We are a small orthopaedic workshop that builds legs to order, one wearer at a time, for people who walk in a university gait laboratory. We need a complete above-knee prosthesis, right leg first, with a battery-run, computer-controlled knee. The wearer's hip swings the leg; the knee only has to hold and brake.

1. Ten legs a year. Cost aim: €6,000 each with shop time, and at most €1,500 for tooling in all.
2. Wearer up to 100 kg. Proof loads of ISO 10328, level P5: 2,240 N on the heel, 2,013 N on the forefoot.
3. For stairs, the knee must resist at least 100 N m while it bends between 30 and 45 degrees.
4. It must bend at least 105 degrees, for sitting.
5. With a dead battery the wearer must still be able to stand on the leg. A warning must come first.
6. Five hours of level walking on a charge.
7. At most 3.2 kg.
8. First wearer: knee axis 360 mm above the floor, foot 247 mm long and 96 mm wide. We supply a scan of the stump. The fitter must be able to shorten the leg by 4 mm.
9. It must match our stock fittings: pyramids on a dome of 25 mm radius with four M8 set screws, four M6 on a 36 mm square at the socket, and 30 mm tube. Alignment at socket and foot: at least 5 degrees each way.
10. The laboratory wants knee angle, heel load and forefoot load by radio. Its cameras need 12 mm reflective balls on the outer side of thigh, knee and ankle, at least 30 mm clear of the leg.
11. Dry indoor use. The inside of the socket sees sweat and must be washable.
12. The maker is a machine shop with printers. It can't lay up laminates or cast polyurethane.

**Design reasoning**

**What the floor does to the knee**

The forefoot load sizes most of the leg. It stands 129 mm in front of the load line, so it bends the shin with 2,013 × 0.129 = 260 N m. The heel load leans toward the hip and passes about 13 mm behind the knee axis, which asks 2,240 × 0.0126 = 28 N m to keep the knee from folding.

With a dead battery the damper can't hold the knee, so I put its axis 16 mm behind the load line. Then 1,000 N on the load line pushes it against its stop with 16 N m. Setting it further back would make standing safer, but the hip would have to overcome more at every toe-off.

**Braking without a motor**

A motor and ball screw could brake the knee. At 250 degrees a second and 3,300 N, a screw on the same lever would handle 3,300 × 0.14 = 460 W, with the mass and price to match. A hydraulic cylinder with a servo valve is lighter, but needs a lapped spool and a fast actuator. I choose a cylinder of magnetorheological fluid, whose valve is a coil on a steel core. That is lathe work and winding, and it suits the cost aim. At 2.2 A the coil takes 2.2² × 2.6 = 12.6 W.

The damper pushes on a 32 mm lever that rises 38 degrees behind the axis. Its effective arm is 22 mm with the knee straight, 30 at 30 degrees, 32 at 45 and 23 at 90. The strong part of the curve therefore lies where stairs need it. The lever would pass dead centre at 130 degrees, so it lands on a face in the frame at 120. The stroke is 53 mm.

The fluid runs through a 0.8 mm gap along 35 mm of magnetic pole. If it yields at 33 kPa in a field of 0.6 T, it holds 2 × 33 × 35 / 0.8 = 2,900 kPa. On a 38 mm bore that is 3,300 N. A 32 mm bore would give 2,300 N, or 71 N m at 30 degrees: too little. A 0.4 mm gap would hold more, but drag with the coil off rises with the inverse cube of the gap. For a fluid of 0.1 Pa s I estimate 7 N m in a fast swing now, and eight times that would stop the hip from swinging the leg.

The rod's volume needs a gas cushion. I put it on the rod's side, over a ring-shaped floating piston, so flexion is braked against a shut column of fluid that can't cavitate. The gas starts at 15 bar and ends near 24. With 4,000 N on the piston the fluid sees 24 + 35 = 59 bar, and I rate the tube for 80. An endless PTFE ring seals the piston, since leakage past split guide strips would let a loaded knee sink.

**A shin that is also the knee's stop**

Laminate is ruled out. Two bolted side plates would put joints into the bending path, so the shin frame is milled in one piece from 7075. It is half round in front, 52 mm wide and open at the rear for the damper. The side walls are 3.5 mm and thin to 2 at the front to save mass. At the rear, the walls' edges run out into the lower cone with a 20 mm blend.

At forefoot proof the knee is pressed straight with 2,013 × 0.145 = 292 N m. The head's nose lands on a TPU pad whose centre of pressure is about 25 mm from the axis. The pad takes 11.6 kN, about 29 MPa over 400 mm². The knee pin then carries 11.6 − 2.0 = 9.6 kN. A ball bearing that fits the 6 mm walls on a 12 mm pin stands about 1 kN, so I use PTFE-lined bushes: 9,600 / (2 × 12 × 6) = 67 MPa. The pin is 304, because it carries the angle sensor's magnet.

Below, the 30 mm tube with its 2.5 mm wall sees 260,000 / 1,372 = 190 MPa, well inside the 500 or so at which 7075-T6 yields. A split collar clamps it to the frame's spigot. The collar's mouth is relieved, so that the fitter can cut the tube 5 mm shorter.

**Foot and socket**

The keel is a 6 mm leaf of 42CrMo4, laser-cut, bent soft, then hardened and peened. It is heavier than a laminate, but the shop can make it. Proof load puts 2,013 × 110.5 / 336 = 662 MPa into it at the pyramid's rim, and 1,200 N on the ball puts 395, which the rim's edge raises to about 580. It narrows forward as the moment falls. A 25 mm rubber cushion softens the heel. The shell is pressed from EPDM and pulled over the keel. It needs the leg's only mould.

The socket is printed in PA12 from the scan, so each wearer's shape needs no tool. Steel sleeves carry the screws' preload through its floor, and a titanium ring spreads the load inside, where sweat collects. The foam end pad lifts out for washing. A printed cover with a bandage's relief hides the flange.

Both alignment joints have pyramids of the stock form, made here in 420 steel. At 15 N m each M8 screw presses with about 9.4 kN. The socket's receiver is therefore hardened 420 too, while the foot's has room to be 7075.

**Signals and supply**

Two strain gauge bridges on the keel read heel and forefoot, away from any clamp. An encoder faces the knee pin's magnet. The controller and driver boards stack on the frame's inner side, with bought radio and inertial modules. Bare boards would take every knock, so a printed PA12 cover with 1.6 mm walls goes over them. It is open below for the plugs, has a window for the battery's lead and is held by two of the boards' four screws. The 7.4 V pack sits on the socket with hook and loop. Its lead hangs in a free loop across the knee, and its plug is the off switch. The coil's leads run up the hollow rod, potted in epoxy against the pressure.

**Putting it together**

Core, rod, gland and floating piston go together first, and the leads are potted before the flux ring closes the piston. The damper is filled upside down, bled at its base and then charged. The knee head goes into the frame on its pin. The damper follows from the rear, on a clipped pin above and a shoulder screw below. Boards and their cover, foot, socket, battery and markers come last. The damper comes out again once its two pins and its plug are pulled, and the shell pulls off.

**Check against the brief**

- Cost: not costed. Before release, parts and shop time must be priced against €6,000, and the shell's mould against €1,500. The coil valve, plain bushes, printed socket, bought modules and single mould serve it.
- P5 loads: to be tested. The tube has room, as worked above. At the pyramid's rim the edge raises the stress to 662 × 580 / 395 = 970 MPa, so the keel's temper must be set for a higher yield than that. The edges of the set screw holes in the socket's receiver come close to yield by my estimate, so I watch them first; if they give, the ring must be thicker there.
- 100 N m: to be tested. At 30 degrees, the worst place, 3,300 N give 100 N m in slow bending, and the gas adds 3. Only at 130 mm/s do I expect 4,000 N, or 124 N m with the gas. The slow figure hangs on the assumed 33 kPa, so the fluid must be measured first; if it yields at less, the core needs longer poles. Full weight on a knee bent 45 degrees asks some 130 to 144 N m, and there the knee sinks, braked.
- Bending: met, 120 degrees.
- Dead battery: met with the weight on midfoot or forefoot, missed on the heel, where the soft damper lets the knee fold. The knee needs a lock that the wearer sets by hand, worked out for the heel load pushing straight up at the back of the heel, 30 mm behind the axis: at least 2,240 × 0.030 = 67 N m. A buzzer on the driver board warns from a fifth of the charge down, about 1.4 hours of walking before the end by the sum below.
- Five hours: to be tested. 9.6 Wh at about 1.3 W gives 7.
- Mass: missed. I estimate 3.9 kg with fluid. The steel keel and the large damper are the price of the shop's limits and of 100 kg, and the lock will add a little. I ask the buyer: may it stay so, or shall I price a bought carbon foot, which would save part of the 0.7 kg? It must be rated for 100 kg, stand no taller than this one and take both strain gauge bridges.
- Wearer's sizes: met, knee axis at 360 mm and foot 247 by 96. Shortening: met, 5 mm.
- Stock fittings: met, with domes of 25 mm radius, four M8 set screws at each, four M6 on a 36 mm square and 30 mm tube. Alignment: met, 6 degrees in any one direction. The shell's rim must be pushed aside for the key at the foot's front screw.
- Signals: fitted; calibration to be tested. Markers: met, at least 39 mm clear.
- Dry use and washing: met. The boards have their cover, but the lead loop can snag, and a torn lead would leave the knee unbraked in mid-step and the buzzer without current. The lead needs a sleeve that holds it close to the leg, with its slack tried out to 120 degrees.
- Maker's limits: met, with no laminate and no cast polyurethane.

The model below still lacks the lock and the lead's sleeve. Nobody should walk on the leg until both are in and it has passed the P5 loads; the foot can wait for the buyer's answer.

design.py (build123d, millimetres) builds the pieces and their assembly, and ends with product, the parts list, where each made piece names the folder of its shop programs. Its other words: bodies: what moves as one, the first standing still; joins: how the copies of a body hold; joints: a tree, each at 0 in the pose drawn; holds_by: the pair that keeps a setting, or hand, or load; lifted: off the floor for this move; stops: copies that meet at the end of a range; loops: pins that close a linkage; cables: drawn only; order: each copy with the way it comes from, and how far; show: about six seconds of the product at work; stands: false if it is held, hung or bolted down; mounted: what a wall, door or bench holds; comes_out: pulls right out; bends: pressed aside as the other moves; in_place: wound, tied or threaded where it sits; carries: the load of its use; yearly: how many are made in a year; spec: the ratings, loads, sizes and flows of such a product; drives: what moves each axis. Part 1 of 4:

FILE: design.py
"""Semi-active above-knee prosthesis, right leg: socket, single-axis knee with a magnetorheological damper, pylon and foot."""
import functools
import math
from bisect import bisect
from itertools import accumulate

from build123d import *


# ---- Skeleton. The load line is the z axis, +x the inner side, +y the rear.
KNEE_Z = 360
KNEE_Y = 16  # behind the load line, so weight on the midfoot or forefoot holds the knee straight; on the heel the damper holds it
LEVER, LEVER_RISE = 32, 38  # the damper's lever and its angle above the horizontal
LOWER_PIVOT = (7, -215)  # y, and z from the knee
FLEXION = 120  # the lever would pass dead centre at 130
UPPER_PIVOT = (KNEE_Y + LEVER * math.cos(math.radians(LEVER_RISE)), LEVER * math.sin(math.radians(LEVER_RISE)))
DAMPER_OPEN = math.dist(UPPER_PIVOT, LOWER_PIVOT)
DAMPER_LEAN = math.degrees(math.atan2(UPPER_PIVOT[0] - LOWER_PIVOT[0], UPPER_PIVOT[1] - LOWER_PIVOT[1]))
KNEE_DOME_Z, FOOT_DOME_Z = 377.5, 48  # centres of the two alignment joints
ALIGNMENT = 6  # degrees each way
PITCH = {2: 0.4, 3: 0.5, 4: 0.7, 5: 0.8, 6: 1, 8: 1.25, 10: 1.5}
FINE, ROD_PITCH = 1, 0.75  # pitches of the damper's threads
LEAD_IN = 0.5

# ---- Prosthetic pyramid standard: an undercut square boss on a dome of radius 25, held by four M8 set screws
DOME_R, DOME_RIM = 25, 18.5
POST_R, PYRAMID_TOP, PYRAMID_H, PYRAMID_TAPER = 10.25, 16.5, 11, 14
PYRAMID_ROOT = 2.5  # the flanks run into the dome with this radius, and leave a neck 12.4 square: 240 MPa from the set screws, and 510 at each step
RECEIVER_BORE, SEAT_R, SEAT_RIM = 28, 16.5, 18
GRUB, GRUB_Z, SOCKET_GRUB_L, FOOT_GRUB_L, GRUB_TURNS, GRUB_OUT = 8, 30, 14, 16, 3.5, 14


def on_dome(r):
    return math.sqrt(DOME_R**2 - r**2)


PYRAMID_Z = on_dome(POST_R) + PYRAMID_H
PYRAMID_FOOT = PYRAMID_TOP / 2 - PYRAMID_H * math.tan(math.radians(PYRAMID_TAPER))
GRUB_TIP = PYRAMID_TOP / 2 - (PYRAMID_Z - GRUB_Z) * math.tan(math.radians(PYRAMID_TAPER))
SHANK_D, SHANK_L, SHANK_PLAY, SHANK_ROOT, HEAD_DOWEL, HEAD_DOWEL_L, HEAD_DOWEL_Y = 16, 8.5, 0.1, 0.8, 3, 6, 12  # pilot and dowel of the knee pyramid
HEAD_BOLT, HEAD_BOLT_L, HEAD_BOLT_Z, HEAD_BOLT_ROOM, HEAD_THREAD = 8, 14, 18.5, 14, 10  # class 12.9 at 35 N m: 25 kN clamp the pyramid on the head
FOOT_BOLT, FOOT_BOLT_L, FOOT_THREAD, DOWEL, DOWEL_L, DOWEL_Y = 10, 16, 12, 4, 12, 13  # M10 foot bolt standard

# ---- Socket adapter, from its dome's centre. Four-hole socket standard: M6 on a 36 mm square
ADAPTER_WAIST, ADAPTER_NECK = (21.5, 32), (22.3, 35)
ADAPTER_BORE, WINDOW, WINDOW_R = 23, 23.8, 6.5  # a square window leaves each set screw a full diameter of thread
ADAPTER_HOLLOW, ADAPTER_FLOOR, ADAPTER_HOLLOW_R = 41, 35, 2  # hollow over the ring that holds the set screws
FLANGE_D, FLANGE_FLATS, FLANGE_Z, FLANGE_T, FLANGE_EDGE, FOUR_HOLE, SOCKET_SCREW, SOCKET_SCREW_L = 64, 47, 39.5, 7, 2, 36, 6, 25
SCALLOP_D, SCALLOP_AT, SCALLOP_TOP = 20, 28, 30.5
ANCHOR_D, ANCHOR_BORE, ANCHOR_T, END_PAD_D, END_PAD_T, LIMITER_D = 70, 32, 5, 74, 10, 9

# ---- Socket and wrap, from the socket's flat end. Rows: height, outer and inner side, front and back, fullness
SOCKET_Z = KNEE_DOME_Z + FLANGE_Z + FLANGE_T
SOCKET_ROWS = [(0, -40, 44, -39, 39, 2), (13, -48, 55, -48, 48, 2), (27, -52, 61, -53, 53, 2), (48, -56, 67, -58, 58, 2.1), (72, -61, 73, -62, 63, 2.1), (107, -69, 76, -67, 69, 2.1),
               (142, -75, 78, -71, 73, 2.1), (177, -79, 80, -74, 77, 2.1), (210, -83, 83, -77, 80, 2.1), (250, -88, 86, -80, 84, 2.1), (280, -92, 88, -82, 86, 2.1)]
SOCKET_WALL, SOCKET_FLOOR, SOCKET_PILOT = 4, 13, 3
END_WALL, END_WALL_TO, BRIM_WALL, BRIM_FROM = 10, 65, 5.5, 220  # the wall thickens toward the floor and toward the brim
# The brim, every 45 degrees from the inner side round by the rear: how far it dips, presses in and flares. It is high at the hip, low in the groin, and widest where the ischium sits
BRIM = [(46, 4, 9), (38, 11, 24), (36, 7, 18), (16, 2, 8), (4, 0, 5), (18, 0, 7), (40, 4, 12), (48, 2, 12)]
BRIM_ROLL = [(0.06, 0, 5), (0.25, 0, 9.5), (0.55, 0, 12), (0.85, 0.3, 13.2), (1, 1.5, 14.3), (1, 3, 17), (1, 1.5, 19.6), (0.85, -1, 20.3), (0.55, -3, 19.3), (0.25, -4.5, 15), (0.06, -5.3, 7.5)]  # over the rolled edge: share of the flare, out, up
BEARINGS = 24  # points round each ring of the socket
TICK_AT, TICK_LEAN, TICK_L, TICK_W = (-1, -62.8, 75), 8.5, 25, 2  # the tick by which the socket's alignment is read
VALVE_Z, VALVE_OUT, VALVE_TURN, VALVE_TILT, VALVE_D, VALVE_L, VALVE_HEAD = 36, 65, 40, 13, 16, 11, 24  # just over the end pad, between the inner side and the rear
WRAP_ROWS = [(-9, -32, 32, -31, 31, 2), (-5, -38, 40, -37, 37, 2), (0, -42, 47, -42, 42, 2), (13, -51, 58, -51, 51, 2), (27, -55, 63, -56, 56, 2), (48, -58, 69, -61, 61, 2.1), (72, -63, 75, -65, 66, 2.1)]
WRAP_EDGE = [(-70, 55), (-56, 52), (-48, 49), (-41, 52), (-35, 49), (-27, 55), (-20, 50), (-10, 58), (0, 62), (11, 58), (20, 49), (29, 40), (41, 39), (53, 37), (66, 42), (80, 46)]
WRAP_LAP = [(-70, 40), (-45, 34), (-22, 26), (-8, 10), (4, 22), (14, 38), (26, 31), (42, 27), (60, 33), (80, 36)]  # edge of the last turn of the bandage
WRAP_STEP, WRAP_PLAY, WRAP_TWIST = 0.7, 0.3, 1
CREASES = [[(-31, 5), (-27, 0), (-22, -4)], [(-20, 2), (-15, 0), (-9, -1)], [(11, -1), (16, 1), (20, 5)], [(27, -4), (31, 1), (34, 7)], [(37, -1), (41, 3), (44, 9)], [(-44, 39), (-40, 34), (-34, 29)],
           [(-41, 25), (-38, 17), (-32, 10)], [(42, 23), (48, 20), (52, 15)], [(-26, 39), (-24, 30), (-18, 20)], [(21, 41), (27, 35), (33, 32)], [(9, 25), (13, 18), (20, 14)]]  # x and z of each one's ends and middle
CREASE_W, CREASE_H = 2, 0.6

# ---- Knee head, from the knee's height on the load line
HEAD_W, HEAD_TOP, HEAD_BACK, HEAD_EDGE, NOSE_Z, NOSE_R, HUB_R = 38, 33, 21, 1, 10, 4.5, 12
HEAD_SET_BACK = 0.5  # keeps the front clear of the frame's lip as the stop pad gives
EAR_R, EAR_W, EAR_RELIEF, EYE_SLOT, SLOT_FLOOR = 9, 28, 11, 12.4, 30
KNEE_PIN, KNEE_PLAY, KNEE_PIN_L = 12, 0.025, 51.6
CROSS_PIN, CROSS_PIN_L, CROSS_PIN_WALL, CROSS_PIN_SLOT, CROSS_PIN_TAPER = 4, 20, 0.8, 0.48, 0.75  # ISO 8752 spring pin through hub and knee pin
KEEPER_D, KEEPER_T, KEEPER_HOLE, KEEPER_TAB, KEEPER_SCREW, KEEPER_SCREW_L, KEEPER_SCREW_AT = 26, 1.5, 9.6, 10, 3, 6, 14
MAGNET_D, MAGNET_T = 6, 3  # magnetised across its diameter
KNEE_BUSH, EYE_BUSH, ROD_BUSH = (12, 14, 6), (8, 10, 12), (8, 10, 8)  # bore, outside, length
THRUST_D, THRUST_T, THRUST_SUNK, THRUST_EDGE = 20, 2, 1.1, 0.8  # the washers' bevels lead the head in between the ears
DAMPER_PIN, PIN_PLAY, UPPER_PIN_L, CLIP_GROOVE, CLIP_D, CLIP_T = 8, 0.03, 34, 6, 12, 0.7  # DIN 6799 size 6
LOWER_PIN_L, LOWER_PIN_SEAT, LOWER_PIN_HEAD, LOWER_THREAD, LOWER_THREAD_L, LOWER_NECK = 25, 10.5, (13, 5.5), 6, 11, (4.58, 2.6)  # ISO 7379 shoulder screw
LEVER_UNDER = LEVER_RISE - math.degrees(math.acos((HUB_R - EAR_R) / LEVER))  # the way that the lever's flat underside faces
PAD_T, PAD_PROUD, PAD_R, PAD_BACK, PAD_CORNER, PAD_PLAY = 3, 1.5, 18.5, -1, 4.5, 0.3  # the extension stop and its seat

# ---- Shin frame, from the same origin
FRAME_W, FRAME_WALL = 52, 3.5
FRAME_R = FRAME_W / 2
KNEE_GAP = HEAD_W + 2 * (THRUST_T - THRUST_SUNK) + 0.2
CAP_FROM, CAP_RADIUS = 5, 62  # the front rounds inward like a kneecap
FRAME_TOP, FRAME_TOP_BACK, EAR_CORNER = 29, 23, 14
FRAME_BACK = [(34, -18), (40, -62), (24, -180)]  # the walls' rear edge
FRAME_BACK_R = 120
CONE_TOP, NECK_TOP, NECK_D, SHOULDER_Z, SPIGOT_D, SPIGOT_L, SPIGOT_ROOT = -206, -222, 45, -231, 36, 18, 0.8
NECK_BLEND = 20
FLARE, FLARE_BLEND = 16, 20  # the rear corners run out into the cone, with a blend where the walls' edges end
FRAME_END = SHOULDER_Z - SPIGOT_L
LEDGE_Z, PAD_Z, LEDGE_Y, SLOT_Z, SLOT_R = NOSE_Z - PAD_PROUD, NOSE_Z - PAD_T, 0, -14, 6.5  # the ledge carries the stop pad
STOP_TILT, STOP_FROM, STOP_TO = 180 + LEVER_UNDER - FLEXION, 8, 44  # the flexion stop, measured along the lever
ROOM_FROM, ROOM_TO, ROOM_R, ROOM_Y = -206.5, -27, 8.5, -1.5  # the wall thins toward the front
CLEVIS_Z, CLEVIS_Y, CLEVIS_R = -227.5, -3, 3.5  # the slot for the damper's lower eye

# ---- Collar, pylon and foot adapter. Pylon standard: 30 mm outside
PYLON_D, PYLON_BORE, PYLON_TOP, PYLON_PLAY = 30, 25, 131, 0.04
COLLAR_D, COLLAR_H, COLLAR_EDGE, SLIT = 51, 38, 2.5, 2
COLLAR_MOUTH, COLLAR_MOUTH_L = 36, 5.5  # it passes over the foot adapter's neck when the pylon is cut shorter
COLLAR_Z = KNEE_Z + SHOULDER_Z - COLLAR_H
PINCH, PINCH_L, PINCH_Y, PINCH_SEAT, PINCH_ZS, PINCH_HEAD = 4, 16, 21.3, 7, (12, 28), 8
FOOT_ADAPTER_R, FOOT_ADAPTER_LAND, FOOT_ADAPTER_WAIST, FOOT_ADAPTER_ARC, PYLON_ROOT, PYLON_BLEND = 24.5, (21, 25), (16.5, 38.5), 55, 43.5, 9
FOOT_ADAPTER_ROOM, FOOT_ADAPTER_ROOM_R, FOOT_ADAPTER_BORE, BOND = 36, 2.5, 12, 0.1
STUB_L, STUB_PLAY, STUB_ROOT, STUB_HOLLOW, STUB_HOLLOW_L = 30, 0.05, 1.5, 20, 20  # the adapter's stub, on which the pylon is bonded
PYLON_Z = FOOT_DOME_Z + PYLON_ROOT
PYLON_L = PYLON_TOP - PYLON_Z

# ---- Foot, from the floor. Rows: distance forward, outer and inner side, sole and top, fullness above and below, widest line
FOOT_ROWS = [(-64, -31.5, 26.5, 0, 84, (2.35, 3.6), 22), (-32, -32, 27, 0, 86, (2.4, 3.6), 22), (-10, -34, 31, 0, 94, (2.8, 3.6), 23), (10, -36, 34, 0, 90, (2.8, 3.6), 22), (32, -37, 37, 0, 70, (2.7, 3.8), 20), (58, -38, 40, 0, 55, (2.4, 3.8), 18),
             (88, -41, 43, 0, 43, (2.3, 3.8), 15), (118, -44, 49, 0, 33, (2.5, 3.6), 13), (142, -44, 52, 0, 25, (3.4, 3.6), 12), (176, -37, 48, 4, 18, (3.6, 3.6), 10)]
HEEL_ROUND, TOE_ROUND, FOOT_WALL, FOOT_RIM, RIM_SLOPE, FOOT_ROOM = 28, 10, 2, 64.5, 3, 158
TOES = [(35, 183, 30, 21), (12, 183, 20, 20), (-3, 181, 18, 19), (-16, 178, 17, 18), (-29, 176, 19, 17)]  # middle, tip, width, height
TOE_ROOT, TOE_ROOT_TOP, TOE_LIFT, NAIL_BACK, NAIL_SLOPE = 118, 27, 4, 10, 22
KEEL_T, KEEL_TOP, KEEL_SOLE, KEEL_TAIL, KEEL_TAIL_R, KEEL_TOE_L, KEEL_TOE_R = 6, 50, 3, 52, 15, 23, 10
KEEL_SLOPE, KEEL_TOE_UP, KEEL_BEND_R, KEEL_ARCH, KEEL_TOE_BEND = 32, 8, 30, -28, -143  # the leaf slopes down from its arch to the sole, and turns up under the toes
KEEL_PLAN = [(28, -14), (28, -20), (11, -112), (20, -134)]  # half width and y: it narrows as the moment falls, and widens again under the ball
KEEL_PLAN_R, KEEL_PLAY = 8, 0.2
GAUGE, HEEL_GAUGE_Y, FORE_GAUGE_AT = (10, 8, 2), 28, 30  # two sealed foils on the leaf: one on its tail, one so far down from its arch
GAUGE_LEAD, GAUGE_LINK, LEAD_CLIP, LEAD_CLIP_T, LEAD_CLIP_TURN = 1.6, 1.2, (10, 7), 0.8, 75  # their leads, and the clip on the collar's back
LEAD_CLIP_EYE = COLLAR_D / 2 + LEAD_CLIP_T + GAUGE_LEAD / 2
CUSHION_T, CUSHION_W, CUSHION_FROM, CUSHION_TO, CUSHION_R = 25, 36, 10, 55, 4
CUSHION_Z = KEEL_TOP - KEEL_T - CUSHION_T
HEEL_CATCH, HEEL_CATCH_T = 49, 3  # the shell's lip over the keel's tail
HEEL_FROM, HEEL_CELL, HEEL_PITCH, HEEL_CELLS, HEEL_CELLS_AT = 8, 7, 9, (5, 4), (-2.5, 27)  # the heel under the cushion is cored out

# ---- Damper: the cylinder from its lower pivot, the rod from the top of the piston
TUBE_D, BORE, BORE_COAT, TUBE_Z, TUBE_L, CAP_THREAD, TUBE_THREAD_L, TUBE_RUN_OUT = 42, 38, 0.03, 16, 155, 40, 7.5, 1.5  # the bore is honed that much over, for its anodising
CAP_FLANGE, CAP_RELIEF, CAP_THREAD_L, CAP_GROOVE_AT, CAP_SPIGOT, CAP_PLAY = 3, 2, 5, 10.8, 14, 0.06
O_RING, O_CORD, O_ROOT, O_WIDTH = 35.5, 1.5, 35.6, 2.1
BASE_HOLLOW, BASE_FLOOR, EYE_R, EYE_W, EYE_EDGE, TONGUE_BACK = 30, 5, 9, 12, 0.5, (13, -3.5)
FILL_PLUG, PLUG_L, PLUG_RING, FILL_Z, FILL_DRILL_L, FILL_WAY, FILL_WAY_Y = 5, 6, (5.2, 9, 1), 7.5, 8, 2.5, 6.7
GAS_THREAD, GAS_THREAD_L, GAS_DRILL_L, GAS_WAY, GAS_AT = 6, 5, 8, 2, (0, 14.2)
GAS_GROOVE, GAS_GROOVE_DEEP, GAS_TRAVEL = (23, 32), 7, 6  # the gas lies in this groove of the gland, and over the floating piston
GUIDE_D, GUIDE_L, GUIDE_PLAY, GUIDE_LEAD_IN = 22, 16.5, 0.04, 1.5  # the gland's nose, on which the floating piston slides
NTC_D, NTC_L, NTC_Z = 3, 4, -0.5
TIE_W, TIE_ZS = 2.5, (40, 130)
SEAL_D, SEAL_H, SEAL_GROOVE, RETAINER_D, RETAINER_T, RETAINER_BORE, ROD_CLEAR = 14, 4, 5, 16, 2, 9, 8.3
WRENCH_D, WRENCH_AT, WRENCH_DEEP, CORE_WRENCH_AT = 3, 15, 3, 10
BUMPER_D, BUMPER_T, BUMPER_SUNK, BUMPER_WELL = 17, 5, 13, 19  # the rod eye dips into the well at full flexion
FLOATER_H, FLOATER_PLAY, FLOATER_BORE, FLOATER_RING_Z, FLOATER_BAND_Z = 10, 0.1, 22.2, 7.1, 2.6
FLOATER_RING, FLOATER_CORD, FLOATER_ROOT, FLOATER_GROOVE = 33.5, 2.5, 33.8, 3.3
INNER_RING, INNER_CORD, INNER_ROOT, INNER_GROOVE = 21.5, 2, 25.3, 2.7
ROD_D, ROD_BORE, ROD_L, ROD_THREAD, ROD_END, ROD_TOP, ROD_RELIEF, ROD_PLAY = 8, 2.5, 78.5, 6, 12, 8, 1.5, 0.04  # half of the play is room for the chrome
ROD_CONE, ROD_FLATS, ROD_FLATS_L = 20, 7, 3.5  # the cone leads the rod through its seal (ISO 5597), and seats in the upper guide plate
COIL_LEAD, COIL_LEAD_AT, COIL_LEAD_BEND, POTTING_D, POTTING_L = 0.9, (0.5, -0.4), 3.1, 2.7, 20
EYE_L, EYE_STEM, EYE_THREAD_L, EYE_DRILL_L, LEAD_HOLE, EYE_LEAD_Z = 19, 14, 9.5, 12, 3, 10.4
GROMMET_BORE, GROMMET_L = 2, 3.5
CORE_D, CORE_NECK, END_POLE, MID_POLE, COIL_W, FLUID_GAP, CORE_PILOT_D, CORE_PILOT, CORE_SCREW, CORE_SCREW_L = 28.8, 22, 8.5, 18, 7, 0.8, 13, 1, 4, 10
CORE_H, CORE_THREAD_L, CORE_DRILL_L, CORE_SCREW_THREAD = 2 * (END_POLE + COIL_W) + MID_POLE, 9, 15.5, 9
COIL_Z, COIL_D, CROSSOVER_W, CROSSOVER_FLOOR = (MID_POLE + COIL_W) / 2, CORE_D - 0.2, 2, 12  # the wire passes from one coil to the other in a slot
FILL_HOLE = 3.3  # the tap drill of the piston's screw goes right through the core, and the potting is injected there
RING_D, PLATE_D, UPPER_PLATE_T, LOWER_PLATE_T = 37.6, 34, 4.5, 2.5  # the upper plate takes the ring's drag in braking
BAND_W, BAND_T, BAND_GROOVE, BAND_PLAY, BAND_AT = 2.5, 1.55, 2.7, 0.08, 22  # ISO 10766 guide strip
BAND_ROOT, INNER_BAND_ROOT = BORE - BAND_PLAY - 2 * BAND_T, GUIDE_D + BAND_PLAY + 2 * BAND_T
PISTON_SEAL_W, PISTON_SEAL_T, PISTON_SEAL_ROOT, PISTON_SEAL_GROOVE = 2, 0.95, 33.1, 2.2  # an endless PTFE ring, light series, shuts the way round the piston
PISTON_O_RING, PISTON_O_CORD = 33.05, 1.78  # ISO 3601 size 027, which presses it on the bore
PORT_W, PORT_ANGLE, PORTS = 2.2, 60, 4
PORT_R = (CORE_D + FLUID_GAP) / 2
PISTON_TOP, PISTON_END = CORE_H / 2 + UPPER_PLATE_T, -CORE_H / 2 - LOWER_PLATE_T
GLAND_Z = TUBE_Z + TUBE_L
FLOATER_Z = GLAND_Z - CAP_SPIGOT - GAS_TRAVEL - FLOATER_H


def stroke(flexion):
    """How far the rod has gone in at that angle of the knee."""
    turn = math.radians(LEVER_RISE - flexion)
    return DAMPER_OPEN - math.dist((KNEE_Y + LEVER * math.cos(turn), LEVER * math.sin(turn)), LOWER_PIVOT)


# ---- Angle sensor
SENSOR_D, SENSOR_H, FLUTES, FLUTE_D, FLUTE_DEEP = 31, 6.5, 32, 2, 0.5
SENSOR_ROOM, SENSOR_SEAT, SENSOR_WELL, SENSOR_WELL_DEEP, NOTCH_W, NOTCH_DEEP, NOTCH_ANGLE = 18, 3.5, 16, 5.7, 3, 3, -50
SENSOR_SCREW, SENSOR_SCREW_L, SENSOR_SCREW_AT, SENSOR_HEAD, SENSOR_HEAD_DEEP = 2, 8, 12, 4.2, 2.2
ENCODER_D, ENCODER_T, ENCODER_HOLE, ENCODER_WIRES = 17.8, 1, 0.8, [(-2, -5.6), (0, -5.6), (2, -5.6)]

# ---- Board stack. On a board, u runs to the rear and v up, from its middle
BOARD_W, BOARD_H, BOARD_T, BOARD_AT = 58, 107, 1.6, (7, 277.5)
SPACER_L, SPACER_D, BOARD_GAP, BOARD_SCREW, BOARD_SCREW_L, BOARD_HOLE = 4, 6, 11, 3, 22, 3.2  # the gap is the height of a mated header
MOUNTS = [(u, v) for u in (-2, 19) for v in (-33, 35)]
GRID, PIN_HOLE, SOCKET_H, LOW_SOCKET_H, BAR_T, PIN_TAIL, PIN_SIDE = 2.54, 1, 8.5, 5, 2.5, 3, 0.64
LONG_PINS, LONG_ROWS = 30, [(-10.5 * GRID, GRID), (10.5 * GRID, GRID)]
CROSS_PINS, CROSS_AT = 20, (0, 44.5)
MODULE_PINS, RADIO_AT, RADIO_SIZE, IMU_AT, IMU_SIZE = 8, (-13, -24), (28, 37), (8, 31), (16, 21)
POWER_AT, POWER_PITCH, POWER_SIZE = (3, 0), 2.5, (9.9, 5.75, 7)  # JST XH, 3 poles
TERMINAL_AT, TERMINAL_PITCH, TERMINAL_HOLE, TERMINAL_SIZE, TERMINAL_PLUG = (2, -45.5), 3.81, 1.2, (16.6, 9.2, 7.2), (16, 11, 11.5)  # 3.81 mm pluggable terminal, 4 poles
PLUG_GRIP = 0.04  # by so much the plugs are wider than their sockets
LEAD_PITCH, LEAD_SOCKET, LEAD_MOUTH, LEAD_PLUG_OUT = 1.25, (4.5, 4.05, 4.25), 0.8 - BOARD_H / 2, 2.5  # JST GH, latching; the width is that beyond the poles
SENSOR_PLUG, GAUGE_PLUG = (3, 20), (6, -4)  # poles and u, at the controller's bottom edge
BUZZER_AT, BUZZER_D, BUZZER_H, BUZZER_PITCH, BUZZER_MOUTH = (-14, 18), 12, 9.5, 7.6, 2.5
COVER_WALL, COVER_PLAY, COVER_H, COVER_WINDOW = 1.6, 0.5, 15, (14, 16)  # its room over the driver board clears the radio module; the window passes the power plug
COVER_POST, COVER_WELL, COVER_FLOOR, COVER_SCREW_L = 9.4, 6.6, 3, 25  # hollow posts, with the screws' heads on their floors
COVER_MOUNTS, BARE_MOUNTS = MOUNTS[1:3], MOUNTS[::3]  # the modules leave two of the mounts free for the cover
CONTROLLER_X = FRAME_R + SPACER_L
DRIVER_X = CONTROLLER_X + BOARD_T + BOARD_GAP

# ---- Battery, leads and markers
BATTERY, BATTERY_Z, BATTERY_OUT, BATTERY_TURN, BATTERY_TILT, TAPE_T, BATTERY_LAND = (35, 71, 11), 135, 78, -17, 2.5, 2, (28, 60)
SPLICE_AT, SPLICE_TILT, SPLICE_L, SPLICE_ENDS = (81, -14, 446), -26, 36, ((13, 7), (7, 5))
BALANCE_AT, BALANCE_TILT, BALANCE_SIZE = (92, -8, 497), 20, (9.8, 4.2, 7.5)
TAG_AT, TAG_TILT, TAG_SIZE = (50, 12, 191), -35, (21, 14, 0.6)
POWER_SLEEVE, POWER_SLEEVE_AT, POWER_SLEEVE_TILT, COIL_SLEEVE, COIL_SLEEVE_AT = (2.8, 4, 13), (59, 10, 276), 125, (2.2, 3.2, 12), (20, 30, 168)  # heat-shrink: bore, outside, length
BALL_D, MARKER_L, STALK_D, STALK_SUNK, MARKER_FOOT, MARKER_CONE, MARKER_SLEEVE, MARKER_SLEEVE_L, MARKER_STUD, MARKER_STUD_L = 12, 49, 3, 6, 9, 4, 4.6, 17, 3, 4
THIGH_MARKER_Z, THIGH_PAD_X, THIGH_PAD_D, INSERT_D, INSERT_L = 171, -81, 20, 4, 4
ANKLE_MARKER_Z, ANKLE_MARKER_TURN, MARKER_SPOT = 30, -22, 0.5

UP, DOWN = (Align.CENTER, Align.CENTER, Align.MIN), (Align.CENTER, Align.CENTER, Align.MAX)
UPRIGHT = Plane((0, 0, 0), x_dir=(0, 0, 1), z_dir=(0, 1, 0))
FORWARD = Plane((0, 0, 0), x_dir=(0, -1, 0), z_dir=(0, 0, 1))


# ======== Sculpted bodies
def section(x, y0, y1, z0, z1, n, mid):
    """The outline across X at x: y0 to y1 wide at height mid, z0 to z1 high. n: 2 an ellipse, 3 full; (above, below)."""
    y, half, edges = (y0 + y1) / 2, (y1 - y0) / 2, []
    for high, power in zip((z1 - mid, z0 - mid), n):
        turns = [k * math.pi / 400 for k in range(401)]
        rise = [abs(math.sin(t)) ** (2 / power) if 0 < k < 400 else 0 for k, t in enumerate(turns)]
        fine = [Vector(x, y + half * math.copysign(abs(math.cos(t)) ** (2 / power), math.cos(t)), mid + high * r) for t, r in zip(turns, rise)]
        run = [0, *accumulate((b - a).length for a, b in zip(fine, fine[1:]))]
        spots = [(bisect(run, s := run[-1] * k / 12) - 1, s) for k in range(1, 12)]
        points = [fine[0], *(fine[i] + (fine[i + 1] - fine[i]) * ((s - run[i]) / (run[i + 1] - run[i])) for i, s in spots), fine[-1]]
        ways = [Vector(0, 0, way * high).normalized() * (run[-1] / 12) for way in (1, -1)]
        edges.append(Edge.make_spline(points, ways, parameters=list(range(13)), scale=False))
    return Wire(edges)


def domed(row, depth):
    """Rows that close an end over depth."""
    x, y0, y1, z0, z1, n, mid = row
    y = (y0 + y1) / 2
    return [(x + depth * (1 - math.sqrt(1 - f * f)), y + (y0 - y) * f, y + (y1 - y) * f, mid + (z0 - mid) * f, mid + (z1 - mid) * f, n, mid) for f in (0.12, 0.2, 0.3, 0.4, 0.5, 0.6, 0.7, 0.8, 0.87, 0.93, 0.97, 0.99, 1)]


def even(rows):
    """Rows at even steps, on curves that pass through the given ones and never overshoot them."""
    flat = [(*r[:5], *(r[5] if isinstance(r[5], tuple) else (r[5], r[5])), r[6]) for r in rows]
    steps = [math.hypot(b[0] - a[0], max(abs(v - u) for u, v in zip(a[1:5], b[1:5]))) for a, b in zip(flat, flat[1:])]
    rates = [[(v - u) / h for u, v in zip(a, b)] for a, b, h in zip(flat, flat[1:], steps)]
    slopes = [rates[0], *([2 * p * q / (p + q) if p * q > 0 else 0 for p, q in zip(a, b)] for a, b in zip(rates, rates[1:])), rates[-1]]
    out, count = [], min(max(round(sum(steps) / 9), 18), 36)
    for i in range(count):
        s, k = i * sum(steps) / (count - 1), 0
        while k < len(steps) - 1 and s > steps[k]:
            s, k = s - steps[k], k + 1
        t, h = s / steps[k], steps[k]
        r = [(1 + 2 * t) * (1 - t) ** 2 * a + t * (1 - t) ** 2 * h * p + t * t * (3 - 2 * t) * b + t * t * (t - 1) * h * q for a, b, p, q in zip(flat[k], flat[k + 1], slopes[k], slopes[k + 1])]
        out.append((*r[:5], (r[5], r[6]), r[7]))
    return out


def body(rows, at, wall=0.0, start=0, end=0):
    """A smooth solid along X of the plane, through rows (x, y0, y1, z0, z1, n, mid). With wall: what lies so far inside. start, end: depth of a domed end."""
    rows = [(*r[:6], r[6] if len(r) > 6 else (r[3] + r[4]) / 2) for r in rows]
    slope = lambda k, i: (rows[min(k + 1, len(rows) - 1)][i] - rows[max(k - 1, 0)][i]) / (rows[min(k + 1, len(rows) - 1)][0] - rows[max(k - 1, 0)][0])
    rows = [(r[0], *(r[i] + wall * math.hypot(1, slope(k, i)) * (1 if i % 2 else -1) for i in range(1, 5)), *r[5:]) for k, r in enumerate(rows)]
    if start:
        rows = domed((rows[0][0] + wall, *rows[0][1:]), start - wall) + rows[1:]
    if end:
        rows = rows[:-1] + domed((rows[-1][0] - wall, *rows[-1][1:]), wall - end)[::-1]
    return Solid.make_loft([at * section(*r) for r in even(rows)])


def above(edge, reach=150):
    """All that lies above a curve (x, z) seen from the front."""
    with BuildPart() as part:
        with BuildSketch(Plane.XZ):
            with BuildLine():
                Spline(*edge)
                Polyline(edge[-1], (edge[-1][0], edge[-1][1] + reach), (edge[0][0], edge[0][1] + reach), edge[0])
            make_face()
        extrude(amount=reach, both=True)
    return part.part


# ======== Shared features
def outline(points):
    """A closed sketch through points; a third number is the radius of the arc that ends there (+ clockwise)."""
    with BuildSketch() as sketch:
        with BuildLine():
            for a, b in zip(points, points[1:] + points[:1]):
                RadiusArc(a[:2], b[:2], b[2]) if len(b) > 2 else Line(a[:2], b[:2])
        make_face()
    return sketch.sketch


def turned(half_section):
    """The solid of revolution about z of a half section (r, z)."""
    with BuildPart() as part:
        revolve(Plane.XZ * outline(half_section), Axis.Z)
    return part.part


def bore(d, depth, lead=LEAD_IN):
    """The room of a flat-bottomed hole along -z, with its lead-in."""
    return turned([(0, -depth), (d / 2, -depth), (d / 2, -lead), (d / 2 + lead, 0), (0, 0)])


def tapped(d, depth, drilled=0, pitch=0):
    """The room of a tapped hole along -z: the thread at its major diameter, then the tap drill."""
    core = (d - (pitch or PITCH[d])) / 2
    return turned([(0, -(drilled or depth)), *([(core, -drilled), (core, -depth)] if drilled else []), (d / 2, -depth), (d / 2, 0), (0, 0)])


def ring_section(inside, outside, height, edge=0.3):
    r0, r1 = inside / 2, outside / 2
    return [(r0 + edge, 0), (r1 - edge, 0), (r1, edge), (r1, height - edge), (r1 - edge, height), (r0 + edge, height), (r0, height - edge), (r0, edge)]


def side(x, y=0, z=0):
    """A place on the face at x that looks outward along x."""
    return Plane((x, y, z), x_dir=(0, 1, 0), z_dir=(math.copysign(1, x), 0, 0)).location


def grub_places():
    """Where the four set screws touch the pyramid; z points out along each screw."""
    return [Rot(0, 0, turn) * Pos(GRUB_TIP, 0, GRUB_Z) * Rot(0, 90 + PYRAMID_TAPER, 0) for turn in (0, 90, 180, 270)]


def grid(count, rows=1):
    return [((k - (rows - 1) / 2) * GRID, (n - (count - 1) / 2) * GRID) for k in range(rows) for n in range(count)]


# ======== Socket
def battery_seat():
    return Rot(0, 0, BATTERY_TURN) * Pos(BATTERY_OUT, 0, BATTERY_Z) * Rot(0, BATTERY_TILT, 0) * side(1e-9)


def valve_seat():
    return Rot(0, 0, VALVE_TURN) * Pos(VALVE_OUT, 0, VALVE_Z) * Rot(0, VALVE_TILT, 0) * side(1e-9)


def ease(value, start, end):
    t = min(max((value - start) / (end - start), 0), 1)
    return t * t * (3 - 2 * t)


def socket_ring(rows, height, share=0.0, out=0.0, up=0.0):
    """A ring round the socket, so far outside its skin. The higher it lies, the more it follows the brim."""
    top, points = rows[-1][0], []
    for k in range(BEARINGS):
        turn = (0.25 + k / BEARINGS) % 1
        n, part = divmod(turn * len(BRIM), 1)
        dip, press, flare = (a + (b - a) * ease(part, 0, 1) for a, b in zip(BRIM[int(n)], BRIM[(int(n) + 1) % len(BRIM)]))
        z = height - dip * (max(height - SOCKET_FLOOR, 0) / (top - SOCKET_FLOOR)) ** 2
        i = min(bisect([row[0] for row in rows], z), len(rows) - 1)
        low, high = ((*row[:5], row[5][0]) for row in rows[i - 1:i + 1])
        _, x0, x1, y0, y1, power = (a + (b - a) * (z - low[0]) / (high[0] - low[0]) for a, b in zip(low, high))
        c, s, grow = math.cos(2 * math.pi * turn), math.sin(2 * math.pi * turn), out + share * flare - press * ease(height, BRIM_FROM, top)
        full = (abs(c) ** power + abs(s) ** power) ** (-1 / power)
        points.append(((x0 + x1) / 2 + c * (full * (x1 - x0) / 2 + grow), (y0 + y1) / 2 + s * (full * (y1 - y0) / 2 + grow), z + up))
    return Wire(Edge.make_spline(points, periodic=True, parameters=list(range(BEARINGS + 1))))


@functools.cache
def socket_wall():
    """One loft: up the outside, over the rolled brim and down the inside to the floor."""
    rows = even([(*row, 0) for row in SOCKET_ROWS])
    top, steps = rows[-1][0], len(rows) - 3
    wall = lambda z: SOCKET_WALL + (END_WALL - SOCKET_WALL) * ease(z, END_WALL_TO, 0) + (BRIM_WALL - SOCKET_WALL) * ease(z, BRIM_FROM, top)
    inside = [top + (SOCKET_FLOOR - top) * k / steps for k in range(steps + 1)]
    return Solid.make_loft([*(socket_ring(rows, row[0]) for row in rows), *(socket_ring(rows, top, *roll) for roll in BRIM_ROLL), *(socket_ring(rows, z, out=-wall(z)) for z in inside)])


def make_socket():
    with BuildPart() as socket:
        add(socket_wall())
        with Locations(battery_seat()):  # flat land for the battery
            Box(*BATTERY_LAND, SOCKET_WALL, align=DOWN)
        with Locations(side(THIGH_PAD_X, 0, THIGH_MARKER_Z)):  # foot of the thigh marker
            Cone(THIGH_PAD_D / 2 + 2, MARKER_FOOT / 2 + 1, SOCKET_WALL + 0.5, align=DOWN)
        with Locations(valve_seat()):
            Cylinder(VALVE_HEAD / 2 + 1, VALVE_L - 3, align=DOWN)
            Cylinder(VALVE_D / 2 + 0.2, 2 * VALVE_L, align=DOWN, mode=Mode.SUBTRACT)
        with Locations(Pos(*TICK_AT) * Rot(TICK_LEAN, 0, 0) * Rot(0, 0, 45)):  # a vee groove
            Box(TICK_W, TICK_W, TICK_L, mode=Mode.SUBTRACT)
        Cylinder(ADAPTER_HOLLOW / 2 - WRAP_PLAY, SOCKET_PILOT, align=DOWN)  # a ring that centres the adapter
        Cylinder(ADAPTER_HOLLOW / 2 - WRAP_PLAY - SOCKET_PILOT, SOCKET_PILOT, align=DOWN, mode=Mode.SUBTRACT)
        Cylinder(ANCHOR_BORE / 2 - WRAP_PLAY, SOCKET_FLOOR + ANCHOR_T, align=UP)  # centres the anchor plate, flush with it
        with GridLocations(FOUR_HOLE, FOUR_HOLE, 2, 2):  # for the sleeves that take the screws' preload
            Cylinder(LIMITER_D / 2 + BOND, SOCKET_FLOOR + 1, align=UP, mode=Mode.SUBTRACT)
        with Locations(side(THIGH_PAD_X, 0, THIGH_MARKER_Z)):
            Cylinder(INSERT_D / 2, INSERT_L + 1, align=DOWN, mode=Mode.SUBTRACT)
    return socket.part


def crease(start, middle, end):
    """A fold of the bandage from the front: a sliver between two arcs."""
    across = (Vector(*end) - Vector(*start)).normalized().rotate(Axis.Z, 90) * CREASE_W / 2
    with BuildSketch() as sketch:
        with BuildLine():
            for s in (1, -1):
                ThreePointArc(start, Vector(*middle) + across * s, end)
        make_face()
    return sketch.sketch


def make_wrap():
    taller = [(r[0] + 4 * (k == len(WRAP_ROWS) - 1), *r[1:]) for k, r in enumerate(WRAP_ROWS)]
    flange, neck, floor = FLANGE_D / 2 + WRAP_PLAY, ADAPTER_NECK[0] + WRAP_PLAY, -FLANGE_T - WRAP_PLAY
    with BuildPart() as creases:
        for points in CREASES:
            extrude(Plane.XZ * crease(*points), FLANGE_D, dir=(0, -1, 0))
        add(Rot(0, 0, -WRAP_TWIST) * body(WRAP_ROWS, UPRIGHT, -CREASE_H), mode=Mode.INTERSECT)
    with BuildPart() as wrap:
        add(Rot(0, 0, -WRAP_TWIST) * body(WRAP_ROWS, UPRIGHT))
        add(above(WRAP_LAP) - Rot(0, 0, -2 * WRAP_TWIST) * body(taller, UPRIGHT, WRAP_STEP), mode=Mode.SUBTRACT)
        add(above(WRAP_EDGE), mode=Mode.SUBTRACT)
        add(creases.part)
        add(Pos(0, 0, SOCKET_WALL / 2) * body(SOCKET_ROWS, UPRIGHT, SOCKET_WALL / 2), mode=Mode.SUBTRACT)
        add(socket_wall(), mode=Mode.SUBTRACT)
        add(turned([(0, 2 * floor), (neck, 2 * floor), (neck, floor), (flange - FLANGE_EDGE, floor), (flange, floor + FLANGE_EDGE), (flange, 0), (0, 0)]), mode=Mode.SUBTRACT)
        with Locations(valve_seat()):  # the bandage passes under the valve
            Box(VALVE_HEAD + 4, 2 * VALVE_HEAD, 2 * VALVE_L, align=(Align.CENTER, Align.MIN, Align.CENTER), mode=Mode.SUBTRACT)
            Cylinder(VALVE_HEAD / 2 + 2, 2 * VALVE_L, mode=Mode.SUBTRACT)
    return wrap.part


ANCHOR_SECTION = ring_section(ANCHOR_BORE, ANCHOR_D, ANCHOR_T, LEAD_IN)


def make_anchor_plate():
    with BuildPart() as plate:
        add(turned(ANCHOR_SECTION))
        with Locations((0, 0, ANCHOR_T)), GridLocations(FOUR_HOLE, FOUR_HOLE, 2, 2):
            CounterSinkHole(SOCKET_SCREW / 2 + 0.3, 1.12 * SOCKET_SCREW, counter_sink_angle=90)
    return plate.part


def make_end_pad():
    """Closed-cell foam. It lifts out, so that pad and socket can be washed."""
    with BuildPart() as pad:
        Cylinder(END_PAD_D / 2, END_PAD_T, align=UP)
    return pad.part


def receiver_seat(hole):
    return [(hole / 2, on_dome(hole / 2)), (SEAT_R, on_dome(SEAT_R), DOME_R), (SEAT_RIM, on_dome(SEAT_R))]


SOCKET_ADAPTER_SECTION = [*receiver_seat(ADAPTER_BORE), ADAPTER_WAIST, (ADAPTER_WAIST[0], ADAPTER_WAIST[1] + 1.5), ADAPTER_NECK, (ADAPTER_NECK[0], FLANGE_Z), (FLANGE_D / 2 - FLANGE_EDGE, FLANGE_Z), (FLANGE_D / 2, FLANGE_Z + FLANGE_EDGE),
                          (FLANGE_D / 2, FLANGE_Z + FLANGE_T - LEAD_IN), (FLANGE_D / 2 - LEAD_IN, FLANGE_Z + FLANGE_T), (ADAPTER_HOLLOW / 2 + LEAD_IN, FLANGE_Z + FLANGE_T), (ADAPTER_HOLLOW / 2, FLANGE_Z + FLANGE_T - LEAD_IN),
                          (ADAPTER_HOLLOW / 2, ADAPTER_FLOOR + ADAPTER_HOLLOW_R), (ADAPTER_HOLLOW / 2 - ADAPTER_HOLLOW_R, ADAPTER_FLOOR, ADAPTER_HOLLOW_R), (ADAPTER_BORE / 2, ADAPTER_FLOOR)]


def make_socket_adapter():
    with BuildPart() as adapter:
        add(turned(SOCKET_ADAPTER_SECTION))
        Box(FLANGE_FLATS, FLANGE_FLATS, FLANGE_Z + FLANGE_T, align=UP, mode=Mode.INTERSECT)
        with BuildSketch():
            RectangleRounded(WINDOW, WINDOW, WINDOW_R)
        extrude(amount=ADAPTER_FLOOR, mode=Mode.SUBTRACT)
        with Locations((0, 0, SCALLOP_TOP)), PolarLocations(SCALLOP_AT, 4, start_angle=45):
            Cylinder(SCALLOP_D / 2, SCALLOP_TOP, align=DOWN, mode=Mode.SUBTRACT)
        with Locations(*grub_places()):
            Cylinder(GRUB / 2, FOOT_GRUB_L, align=UP, mode=Mode.SUBTRACT)
        with Locations((0, 0, FLANGE_Z)), GridLocations(FOUR_HOLE, FOUR_HOLE, 2, 2):
            Cylinder(SOCKET_SCREW / 2, FLANGE_T, align=UP, mode=Mode.SUBTRACT)
    return adapter.part


# ======== Pyramids
PYRAMID_HEAD = [(DOME_RIM, on_dome(DOME_RIM)), (POST_R, on_dome(POST_R), -DOME_R), (POST_R, PYRAMID_Z - LEAD_IN), (POST_R - LEAD_IN, PYRAMID_Z), (0, PYRAMID_Z)]
KNEE_PYRAMID_SEAT = KNEE_Z + HEAD_TOP - KNEE_DOME_Z
SHANK_R = (SHANK_D - SHANK_PLAY) / 2
KNEE_PYRAMID_END = KNEE_PYRAMID_SEAT - SHANK_L
KNEE_PYRAMID_SECTION = [(0, KNEE_PYRAMID_END), (SHANK_R - 1, KNEE_PYRAMID_END), (SHANK_R, KNEE_PYRAMID_END + 1), (SHANK_R, KNEE_PYRAMID_SEAT - SHANK_ROOT), (SHANK_R + SHANK_ROOT, KNEE_PYRAMID_SEAT, SHANK_ROOT),
                        (DOME_RIM, KNEE_PYRAMID_SEAT), *PYRAMID_HEAD]
FOOT_PYRAMID_SEAT = KEEL_TOP - FOOT_DOME_Z
FOOT_PYRAMID_SECTION = [(0, FOOT_PYRAMID_SEAT), (DOME_RIM - LEAD_IN, FOOT_PYRAMID_SEAT), (DOME_RIM, FOOT_PYRAMID_SEAT + LEAD_IN), *PYRAMID_HEAD]


def pyramid(half_section):
    with BuildPart() as flank:
        with BuildSketch(Plane.XZ):
            Polygon((PYRAMID_FOOT, on_dome(POST_R)), (DOME_RIM, on_dome(POST_R)), (DOME_RIM, PYRAMID_Z), (PYRAMID_TOP / 2, PYRAMID_Z), align=None)
            fillet(vertices().sort_by(Axis.X)[0], PYRAMID_ROOT)
        extrude(amount=DOME_RIM, both=True)
    with BuildPart() as part:
        add(turned(half_section))
        with PolarLocations(0, 4):
            add(flank.part, mode=Mode.SUBTRACT)
    return part.part


def make_knee_pyramid():
    with BuildPart() as part:
        add(pyramid(KNEE_PYRAMID_SECTION))
        with Locations(Pos(0, 0, KNEE_PYRAMID_END) * Rot(180, 0, 0)):
            add(tapped(HEAD_BOLT, HEAD_THREAD, HEAD_THREAD + 2), mode=Mode.SUBTRACT)
        with Locations(Pos(0, HEAD_DOWEL_Y, KNEE_PYRAMID_SEAT) * Rot(180, 0, 0)):
            add(bore(HEAD_DOWEL + 0.05, HEAD_DOWEL_L / 2 + 0.5, 0.3), mode=Mode.SUBTRACT)
    return part.part


def make_foot_pyramid():
    with BuildPart() as part:
        add(pyramid(FOOT_PYRAMID_SECTION))
        with Locations(Pos(0, 0, FOOT_PYRAMID_SEAT) * Rot(180, 0, 0)):
            add(tapped(FOOT_BOLT, FOOT_THREAD, FOOT_THREAD + 2.5), mode=Mode.SUBTRACT)
        with Locations(Pos(0, DOWEL_Y, FOOT_PYRAMID_SEAT) * Rot(180, 0, 0)):
            add(bore(DOWEL + 0.05, DOWEL_L / 2 + 1, 0.3), mode=Mode.SUBTRACT)
    return part.part


# ======== Knee
def tangent(centre, radius, start, hand):
    """Where a line from start touches the circle; hand is +1 on the anticlockwise side of start."""
    toward = Vector(*start) - Vector(*centre)
    return Vector(*centre) + toward.normalized().rotate(Axis.Z, hand * math.degrees(math.acos(radius / toward.length))) * radius


def head_profile():
    """The head from the side (y, z): nose, hub and lever."""
    with BuildSketch() as sketch:
        with BuildLine():
            hub, ear = Vector(KNEE_Y, 0), Vector(*UPPER_PIVOT)
            under = Vector(1, 0).rotate(Axis.Z, LEVER_UNDER)
            nose = Vector(KNEE_Y - math.sqrt((HUB_R + NOSE_R) ** 2 - (NOSE_Z - NOSE_R) ** 2), NOSE_Z - NOSE_R)
            throat = hub + (nose - hub).normalized() * HUB_R
            crest = tangent(UPPER_PIVOT, EAR_R, (HEAD_BACK, HEAD_TOP), -1)
            Polyline(crest, (HEAD_BACK, HEAD_TOP), (-HEAD_W / 2 - 1, HEAD_TOP), (-HEAD_W / 2 - 1, NOSE_Z), (nose.X, NOSE_Z))
            RadiusArc((nose.X, NOSE_Z), throat, NOSE_R)
            ThreePointArc(throat, (KNEE_Y, -HUB_R), hub + under * HUB_R)
            Line(hub + under * HUB_R, ear + under * EAR_R)
            ThreePointArc(ear + under * EAR_R, ear + Vector(EAR_R, 0), crest)
        make_face()
    return sketch.sketch


def u_plan(width, back=70):
    """A plan that is half round in front and open toward the rear."""
    return outline([(width / 2, 0), (width / 2, back), (-width / 2, back), (-width / 2, 0), (0, -width / 2, -width / 2), (width / 2, 0, -width / 2)][1:])

def make_knee_head():
    with BuildPart() as plan:
        extrude(Pos(0, HEAD_SET_BACK, HEAD_TOP) * u_plan(HEAD_W), 2 * HEAD_TOP, dir=(0, 0, -1))
        chamfer(edges().group_by(Axis.Z)[-1], HEAD_EDGE)
    with BuildPart() as head:
        extrude(Plane.YZ * head_profile(), HEAD_W / 2, both=True)
        add(plan.part, mode=Mode.INTERSECT)
        with Locations((0, SLOT_FLOOR, 0)):  # fork for the rod eye
            Box(EYE_SLOT, 2 * LEVER, 4 * HEAD_TOP, align=(Align.CENTER, Align.MIN, Align.CENTER), mode=Mode.SUBTRACT)
        with Locations(*[side(s * EAR_W / 2, *UPPER_PIVOT) for s in (1, -1)]):
            Cylinder(EAR_RELIEF, HEAD_W, align=UP, mode=Mode.SUBTRACT)
            add(bore(DAMPER_PIN, EAR_W / 2), mode=Mode.SUBTRACT)
        with Locations(*[side(s * (HEAD_W / 2 - THRUST_SUNK), KNEE_Y) for s in (1, -1)]):
            Cylinder(THRUST_D / 2 + 0.1, THRUST_T, align=UP, mode=Mode.SUBTRACT)
            add(bore(KNEE_PIN, HEAD_W / 2), mode=Mode.SUBTRACT)
        with Locations((0, 0, HEAD_TOP)):
            add(bore(SHANK_D, SHANK_L + 0.5, 0.8), mode=Mode.SUBTRACT)
            Hole(HEAD_BOLT / 2 + 0.25)
        with Locations((0, HEAD_DOWEL_Y, HEAD_TOP)):  # blind, so the dowel is captive
            add(bore(HEAD_DOWEL + 0.05, HEAD_DOWEL_L / 2, 0.3), mode=Mode.SUBTRACT)
        with Locations((0, 0, HEAD_BOLT_Z)):
            Cylinder(HEAD_BOLT_ROOM / 2, HEAD_TOP, align=DOWN, mode=Mode.SUBTRACT)
        with Locations(Pos(0, KNEE_Y, 0) * Rot(-90, 0, 0)):
            Hole(CROSS_PIN / 2)
    return head.part


KNEE_PIN_R, KNEE_PIN_END = (KNEE_PIN - KNEE_PLAY) / 2, KNEE_PIN_L / 2
KNEE_PIN_SECTION = [(0, -KNEE_PIN_END), (KNEE_PIN_R - LEAD_IN, -KNEE_PIN_END), (KNEE_PIN_R, LEAD_IN - KNEE_PIN_END), (KNEE_PIN_R, KNEE_PIN_END - LEAD_IN), (KNEE_PIN_R - LEAD_IN, KNEE_PIN_END), (0, KNEE_PIN_END)]


def make_knee_pin():
    with BuildPart() as pin:
        add(turned(KNEE_PIN_SECTION))
        with Locations(side(KNEE_PIN)):
            Hole(CROSS_PIN / 2)
        with Locations((0, 0, KNEE_PIN_END)):
            Cylinder(MAGNET_D / 2 + BOND / 2, MAGNET_T, align=DOWN, mode=Mode.SUBTRACT)
        with Locations(Pos(0, 0, -KNEE_PIN_END) * Rot(180, 0, 0)):
            add(tapped(MARKER_STUD, MARKER_STUD_L + 1.5, MARKER_STUD_L + 3), mode=Mode.SUBTRACT)
    return pin.part


def make_keeper():
    """It covers the knee pin's outer end and its bush; the marker's foot turns in its hole."""
    with BuildPart() as keeper:
        with BuildSketch():
            with BuildLine():
                lean = math.degrees(math.asin((KEEPER_D - KEEPER_TAB) / 2 / KEEPER_SCREW_AT))
                rim = CenterArc((0, 0), KEEPER_D / 2, -lean, 180 + 2 * lean)
                tab = CenterArc((0, -KEEPER_SCREW_AT), KEEPER_TAB / 2, 180 + lean, 180 - 2 * lean)
                Line(rim @ 1, tab @ 0)
                Line(tab @ 1, rim @ 0)
            make_face()
            Circle(KEEPER_HOLE / 2, mode=Mode.SUBTRACT)
            with Locations((0, -KEEPER_SCREW_AT)):
                Circle(KEEPER_SCREW / 2 + 0.1, mode=Mode.SUBTRACT)
        extrude(amount=KEEPER_T)
    return keeper.part


THRUST_BORE = KNEE_PIN + 0.3
THRUST_SECTION = [(THRUST_BORE / 2, 0), (THRUST_D / 2, 0), (THRUST_D / 2, THRUST_T - THRUST_EDGE), (THRUST_D / 2 - THRUST_EDGE, THRUST_T), (THRUST_BORE / 2, THRUST_T)]


def make_thrust_washer():
    return turned(THRUST_SECTION)


UPPER_CLIP_AT = EAR_W / 2 + 0.1


def pin_section(length, clip_at):
    r, root, far = (DAMPER_PIN - PIN_PLAY) / 2, CLIP_GROOVE / 2, clip_at + CLIP_T + 0.05
    half = [(r, clip_at), (root, clip_at), (root, far), (r, far), (r, length / 2 - LEAD_IN), (r - LEAD_IN, length / 2), (0, length / 2)]
    return [(x, -z) for x, z in half[::-1]] + half


def make_upper_pin():
    return turned(pin_section(UPPER_PIN_L, UPPER_CLIP_AT))


def pad_plan(play=0.0):
    """The stop pad's seat: half round, like the head's nose."""
    with BuildSketch() as sketch:
        Circle(PAD_R - play)
        with Locations((0, PAD_BACK - play)):
            Rectangle(3 * PAD_R, 2 * PAD_R, align=(Align.CENTER, Align.MIN), mode=Mode.SUBTRACT)
        fillet(vertices().group_by(Axis.Y)[-1], PAD_CORNER - play)
    return sketch.sketch


def make_stop_pad():
    """Hard polyurethane, 60 Shore D. It takes the whole extension moment: 15 MPa at each step and 30 at proof load, for which it gives under 0.5 mm."""
    with BuildPart() as pad:
        extrude(pad_plan(PAD_PLAY), PAD_T)
    return pad.part


# ======== Shin
def frame_profile():
    """The frame from the side (y, z)."""
    back = FRAME_BACK[0][0]
    with BuildSketch() as sketch:
        Polygon((-FRAME_R - 1, FRAME_END), (FRAME_BACK[-1][0], FRAME_END), *FRAME_BACK[::-1], (back, FRAME_TOP_BACK), (-FRAME_R - 1, FRAME_TOP), align=None)
        fillet(vertices().sort_by_distance((back, FRAME_TOP_BACK, 0))[0], EAR_CORNER)
        for corner in FRAME_BACK:
            fillet(vertices().sort_by_distance((*corner, 0))[0], FRAME_BACK_R)
    return sketch.sketch


def frame_end_section():
    """Spigot, neck and cone, turned about the load line."""
    slope = (FRAME_R - NECK_D / 2) / (CONE_TOP - NECK_TOP)
    lean = math.atan(slope)
    run = NECK_BLEND * math.tan(lean / 2)
    r, z, sweep = FRAME_R + slope, CONE_TOP + 1, FLARE_BLEND * math.tan((math.pi / 4 - lean) / 2)
    return [(PYLON_D / 2 + 0.8, FRAME_END), (SPIGOT_D / 2 - LEAD_IN, FRAME_END), (SPIGOT_D / 2, FRAME_END + LEAD_IN), (SPIGOT_D / 2, SHOULDER_Z - SPIGOT_ROOT), (SPIGOT_D / 2 + SPIGOT_ROOT, SHOULDER_Z, SPIGOT_ROOT),
            (NECK_D / 2, SHOULDER_Z), (NECK_D / 2, NECK_TOP - run), (NECK_D / 2 + run * math.sin(lean), NECK_TOP + run * math.cos(lean), NECK_BLEND),
            (r - sweep * math.sin(lean), z - sweep * math.cos(lean)), (r + sweep / math.sqrt(2), z + sweep / math.sqrt(2), FLARE_BLEND), (r + FLARE, z + FLARE)]


def kneecap_r(z):
    return FRAME_R - CAP_RADIUS + math.sqrt(CAP_RADIUS**2 - (z - CAP_FROM) ** 2)


LOWER_PIN_FLOOR = LOWER_PIN_SEAT - LOWER_PIN_L + 0.2  # the shoulder seats, and the head stays clear


def make_shin_frame():
    end, top, socket_z = frame_end_section(), FRAME_TOP + 1, PYLON_TOP - KNEE_Z
    with BuildPart() as kneecap:  # what is taken off the front to round it inward
        revolve(Plane.XZ * outline([(FRAME_R, CAP_FROM), (FRAME_R + 3, CAP_FROM), (FRAME_R + 3, top), (kneecap_r(top), top), (FRAME_R, CAP_FROM, CAP_RADIUS)][1:]), Axis.Z, -180)
    with BuildPart() as room:  # the damper's room, open to the rear
        extrude(Pos(0, ROOM_Y, ROOM_FROM) * u_plan(FRAME_W - 2 * FRAME_WALL), ROOM_TO - ROOM_FROM, dir=(0, 0, 1))
        fillet([e for e in edges() if e.center().Y < 60 and abs(e.tangent_at(0.5).Z) < 0.01], ROOM_R)
    with BuildPart() as frame:
        extrude(Plane.YZ * frame_profile(), FRAME_R, both=True)
        extrude(u_plan(FRAME_W), -FRAME_END + 1, both=True, mode=Mode.INTERSECT)
        add(turned([(0, FRAME_END), *end[1:], (2 * FRAME_W, end[-1][1]), (2 * FRAME_W, top), (0, top)]), mode=Mode.INTERSECT)
        add(kneecap.part, mode=Mode.SUBTRACT)
        add(room.part, mode=Mode.SUBTRACT)
        extrude(Plane.XY.offset(LEDGE_Z) * u_plan(KNEE_GAP), top, dir=(0, 0, 1), mode=Mode.SUBTRACT)
        with BuildSketch(Plane.XY.offset(SLOT_Z)):  # room for the hub
            with Locations((0, LEDGE_Y)):
                RectangleRounded(KNEE_GAP, 2 * FRAME_W, SLOT_R, align=(Align.CENTER, Align.MIN))
        extrude(amount=LEDGE_Z - SLOT_Z, mode=Mode.SUBTRACT)
        extrude(Plane.XY.offset(PAD_Z) * pad_plan(), PAD_T, mode=Mode.SUBTRACT)
        with BuildSketch(Plane.XZ.offset(-CLEVIS_Y)):  # slot for the damper's lower eye
            with Locations((0, CLEVIS_Z)):
                RectangleRounded(EYE_SLOT, ROOM_FROM + ROOM_R - CLEVIS_Z, CLEVIS_R, align=(Align.CENTER, Align.MIN))
        extrude(amount=-FRAME_W, mode=Mode.SUBTRACT)
        with Locations(Pos(0, KNEE_Y, 0) * Rot(STOP_TILT, 0, 0) * Pos(0, -HUB_R, -STOP_FROM)):  # the lever lands flat on this face
            Box(KNEE_GAP, FRAME_W, STOP_TO - STOP_FROM, align=(Align.CENTER, Align.MIN, Align.MAX), mode=Mode.SUBTRACT)
        with Locations(Pos(0, 0, FRAME_END) * Rot(180, 0, 0)):
            add(bore(PYLON_D, socket_z - FRAME_END, 0.8), mode=Mode.SUBTRACT)
        with Locations(*[side(s * FRAME_R, KNEE_Y) for s in (1, -1)]):
            add(bore(KNEE_BUSH[1], FRAME_R, 0.3), mode=Mode.SUBTRACT)
        with Locations(side(LOWER_PIN_FLOOR, *LOWER_PIVOT)):
            Cylinder(LOWER_PIN_HEAD[0] / 2 + 0.5, FRAME_R, align=UP, mode=Mode.SUBTRACT)
            add(bore(DAMPER_PIN, LOWER_PIN_SEAT - LOWER_PIN_FLOOR), mode=Mode.SUBTRACT)
            Cylinder(LOWER_THREAD / 2, FRAME_W, align=DOWN, mode=Mode.SUBTRACT)
        with Locations(side(-FRAME_R, KNEE_Y, -KEEPER_SCREW_AT)):
            Cylinder(KEEPER_SCREW / 2, KEEPER_SCREW_L + 2, align=DOWN, mode=Mode.SUBTRACT)
        with Locations(*[side(FRAME_R, *at) for at in frame_board_holes()]):
            Cylinder(BOARD_SCREW / 2, 2 * FRAME_WALL, align=DOWN, mode=Mode.SUBTRACT)
        with Locations(*[side(FRAME_R, KNEE_Y, s * SENSOR_SCREW_AT) for s in (1, -1)]):
            Cylinder(SENSOR_SCREW / 2, 2 * FRAME_WALL, align=DOWN, mode=Mode.SUBTRACT)
    return frame.part


def frame_board_holes():
    return [(BOARD_AT[0] + u, BOARD_AT[1] + v - KNEE_Z) for u, v in MOUNTS]


COLLAR_STEP = COLLAR_H - SPIGOT_L - 1
COLLAR_SECTION = [(COLLAR_MOUTH / 2, 0), (COLLAR_D / 2 - COLLAR_EDGE, 0), (COLLAR_D / 2, COLLAR_EDGE, -COLLAR_EDGE), (COLLAR_D / 2, COLLAR_H - COLLAR_EDGE), (COLLAR_D / 2 - COLLAR_EDGE, COLLAR_H), (SPIGOT_D / 2 + 1, COLLAR_H),
                  (SPIGOT_D / 2 + 0.02, COLLAR_H - 1), (SPIGOT_D / 2 + 0.02, COLLAR_STEP), (PYLON_D / 2, COLLAR_STEP), (PYLON_D / 2, COLLAR_MOUTH_L)]


def ankle_marker_seat():
    return Rot(0, 0, ANKLE_MARKER_TURN) * side(MARKER_SPOT - COLLAR_D / 2, 0, ANKLE_MARKER_Z)
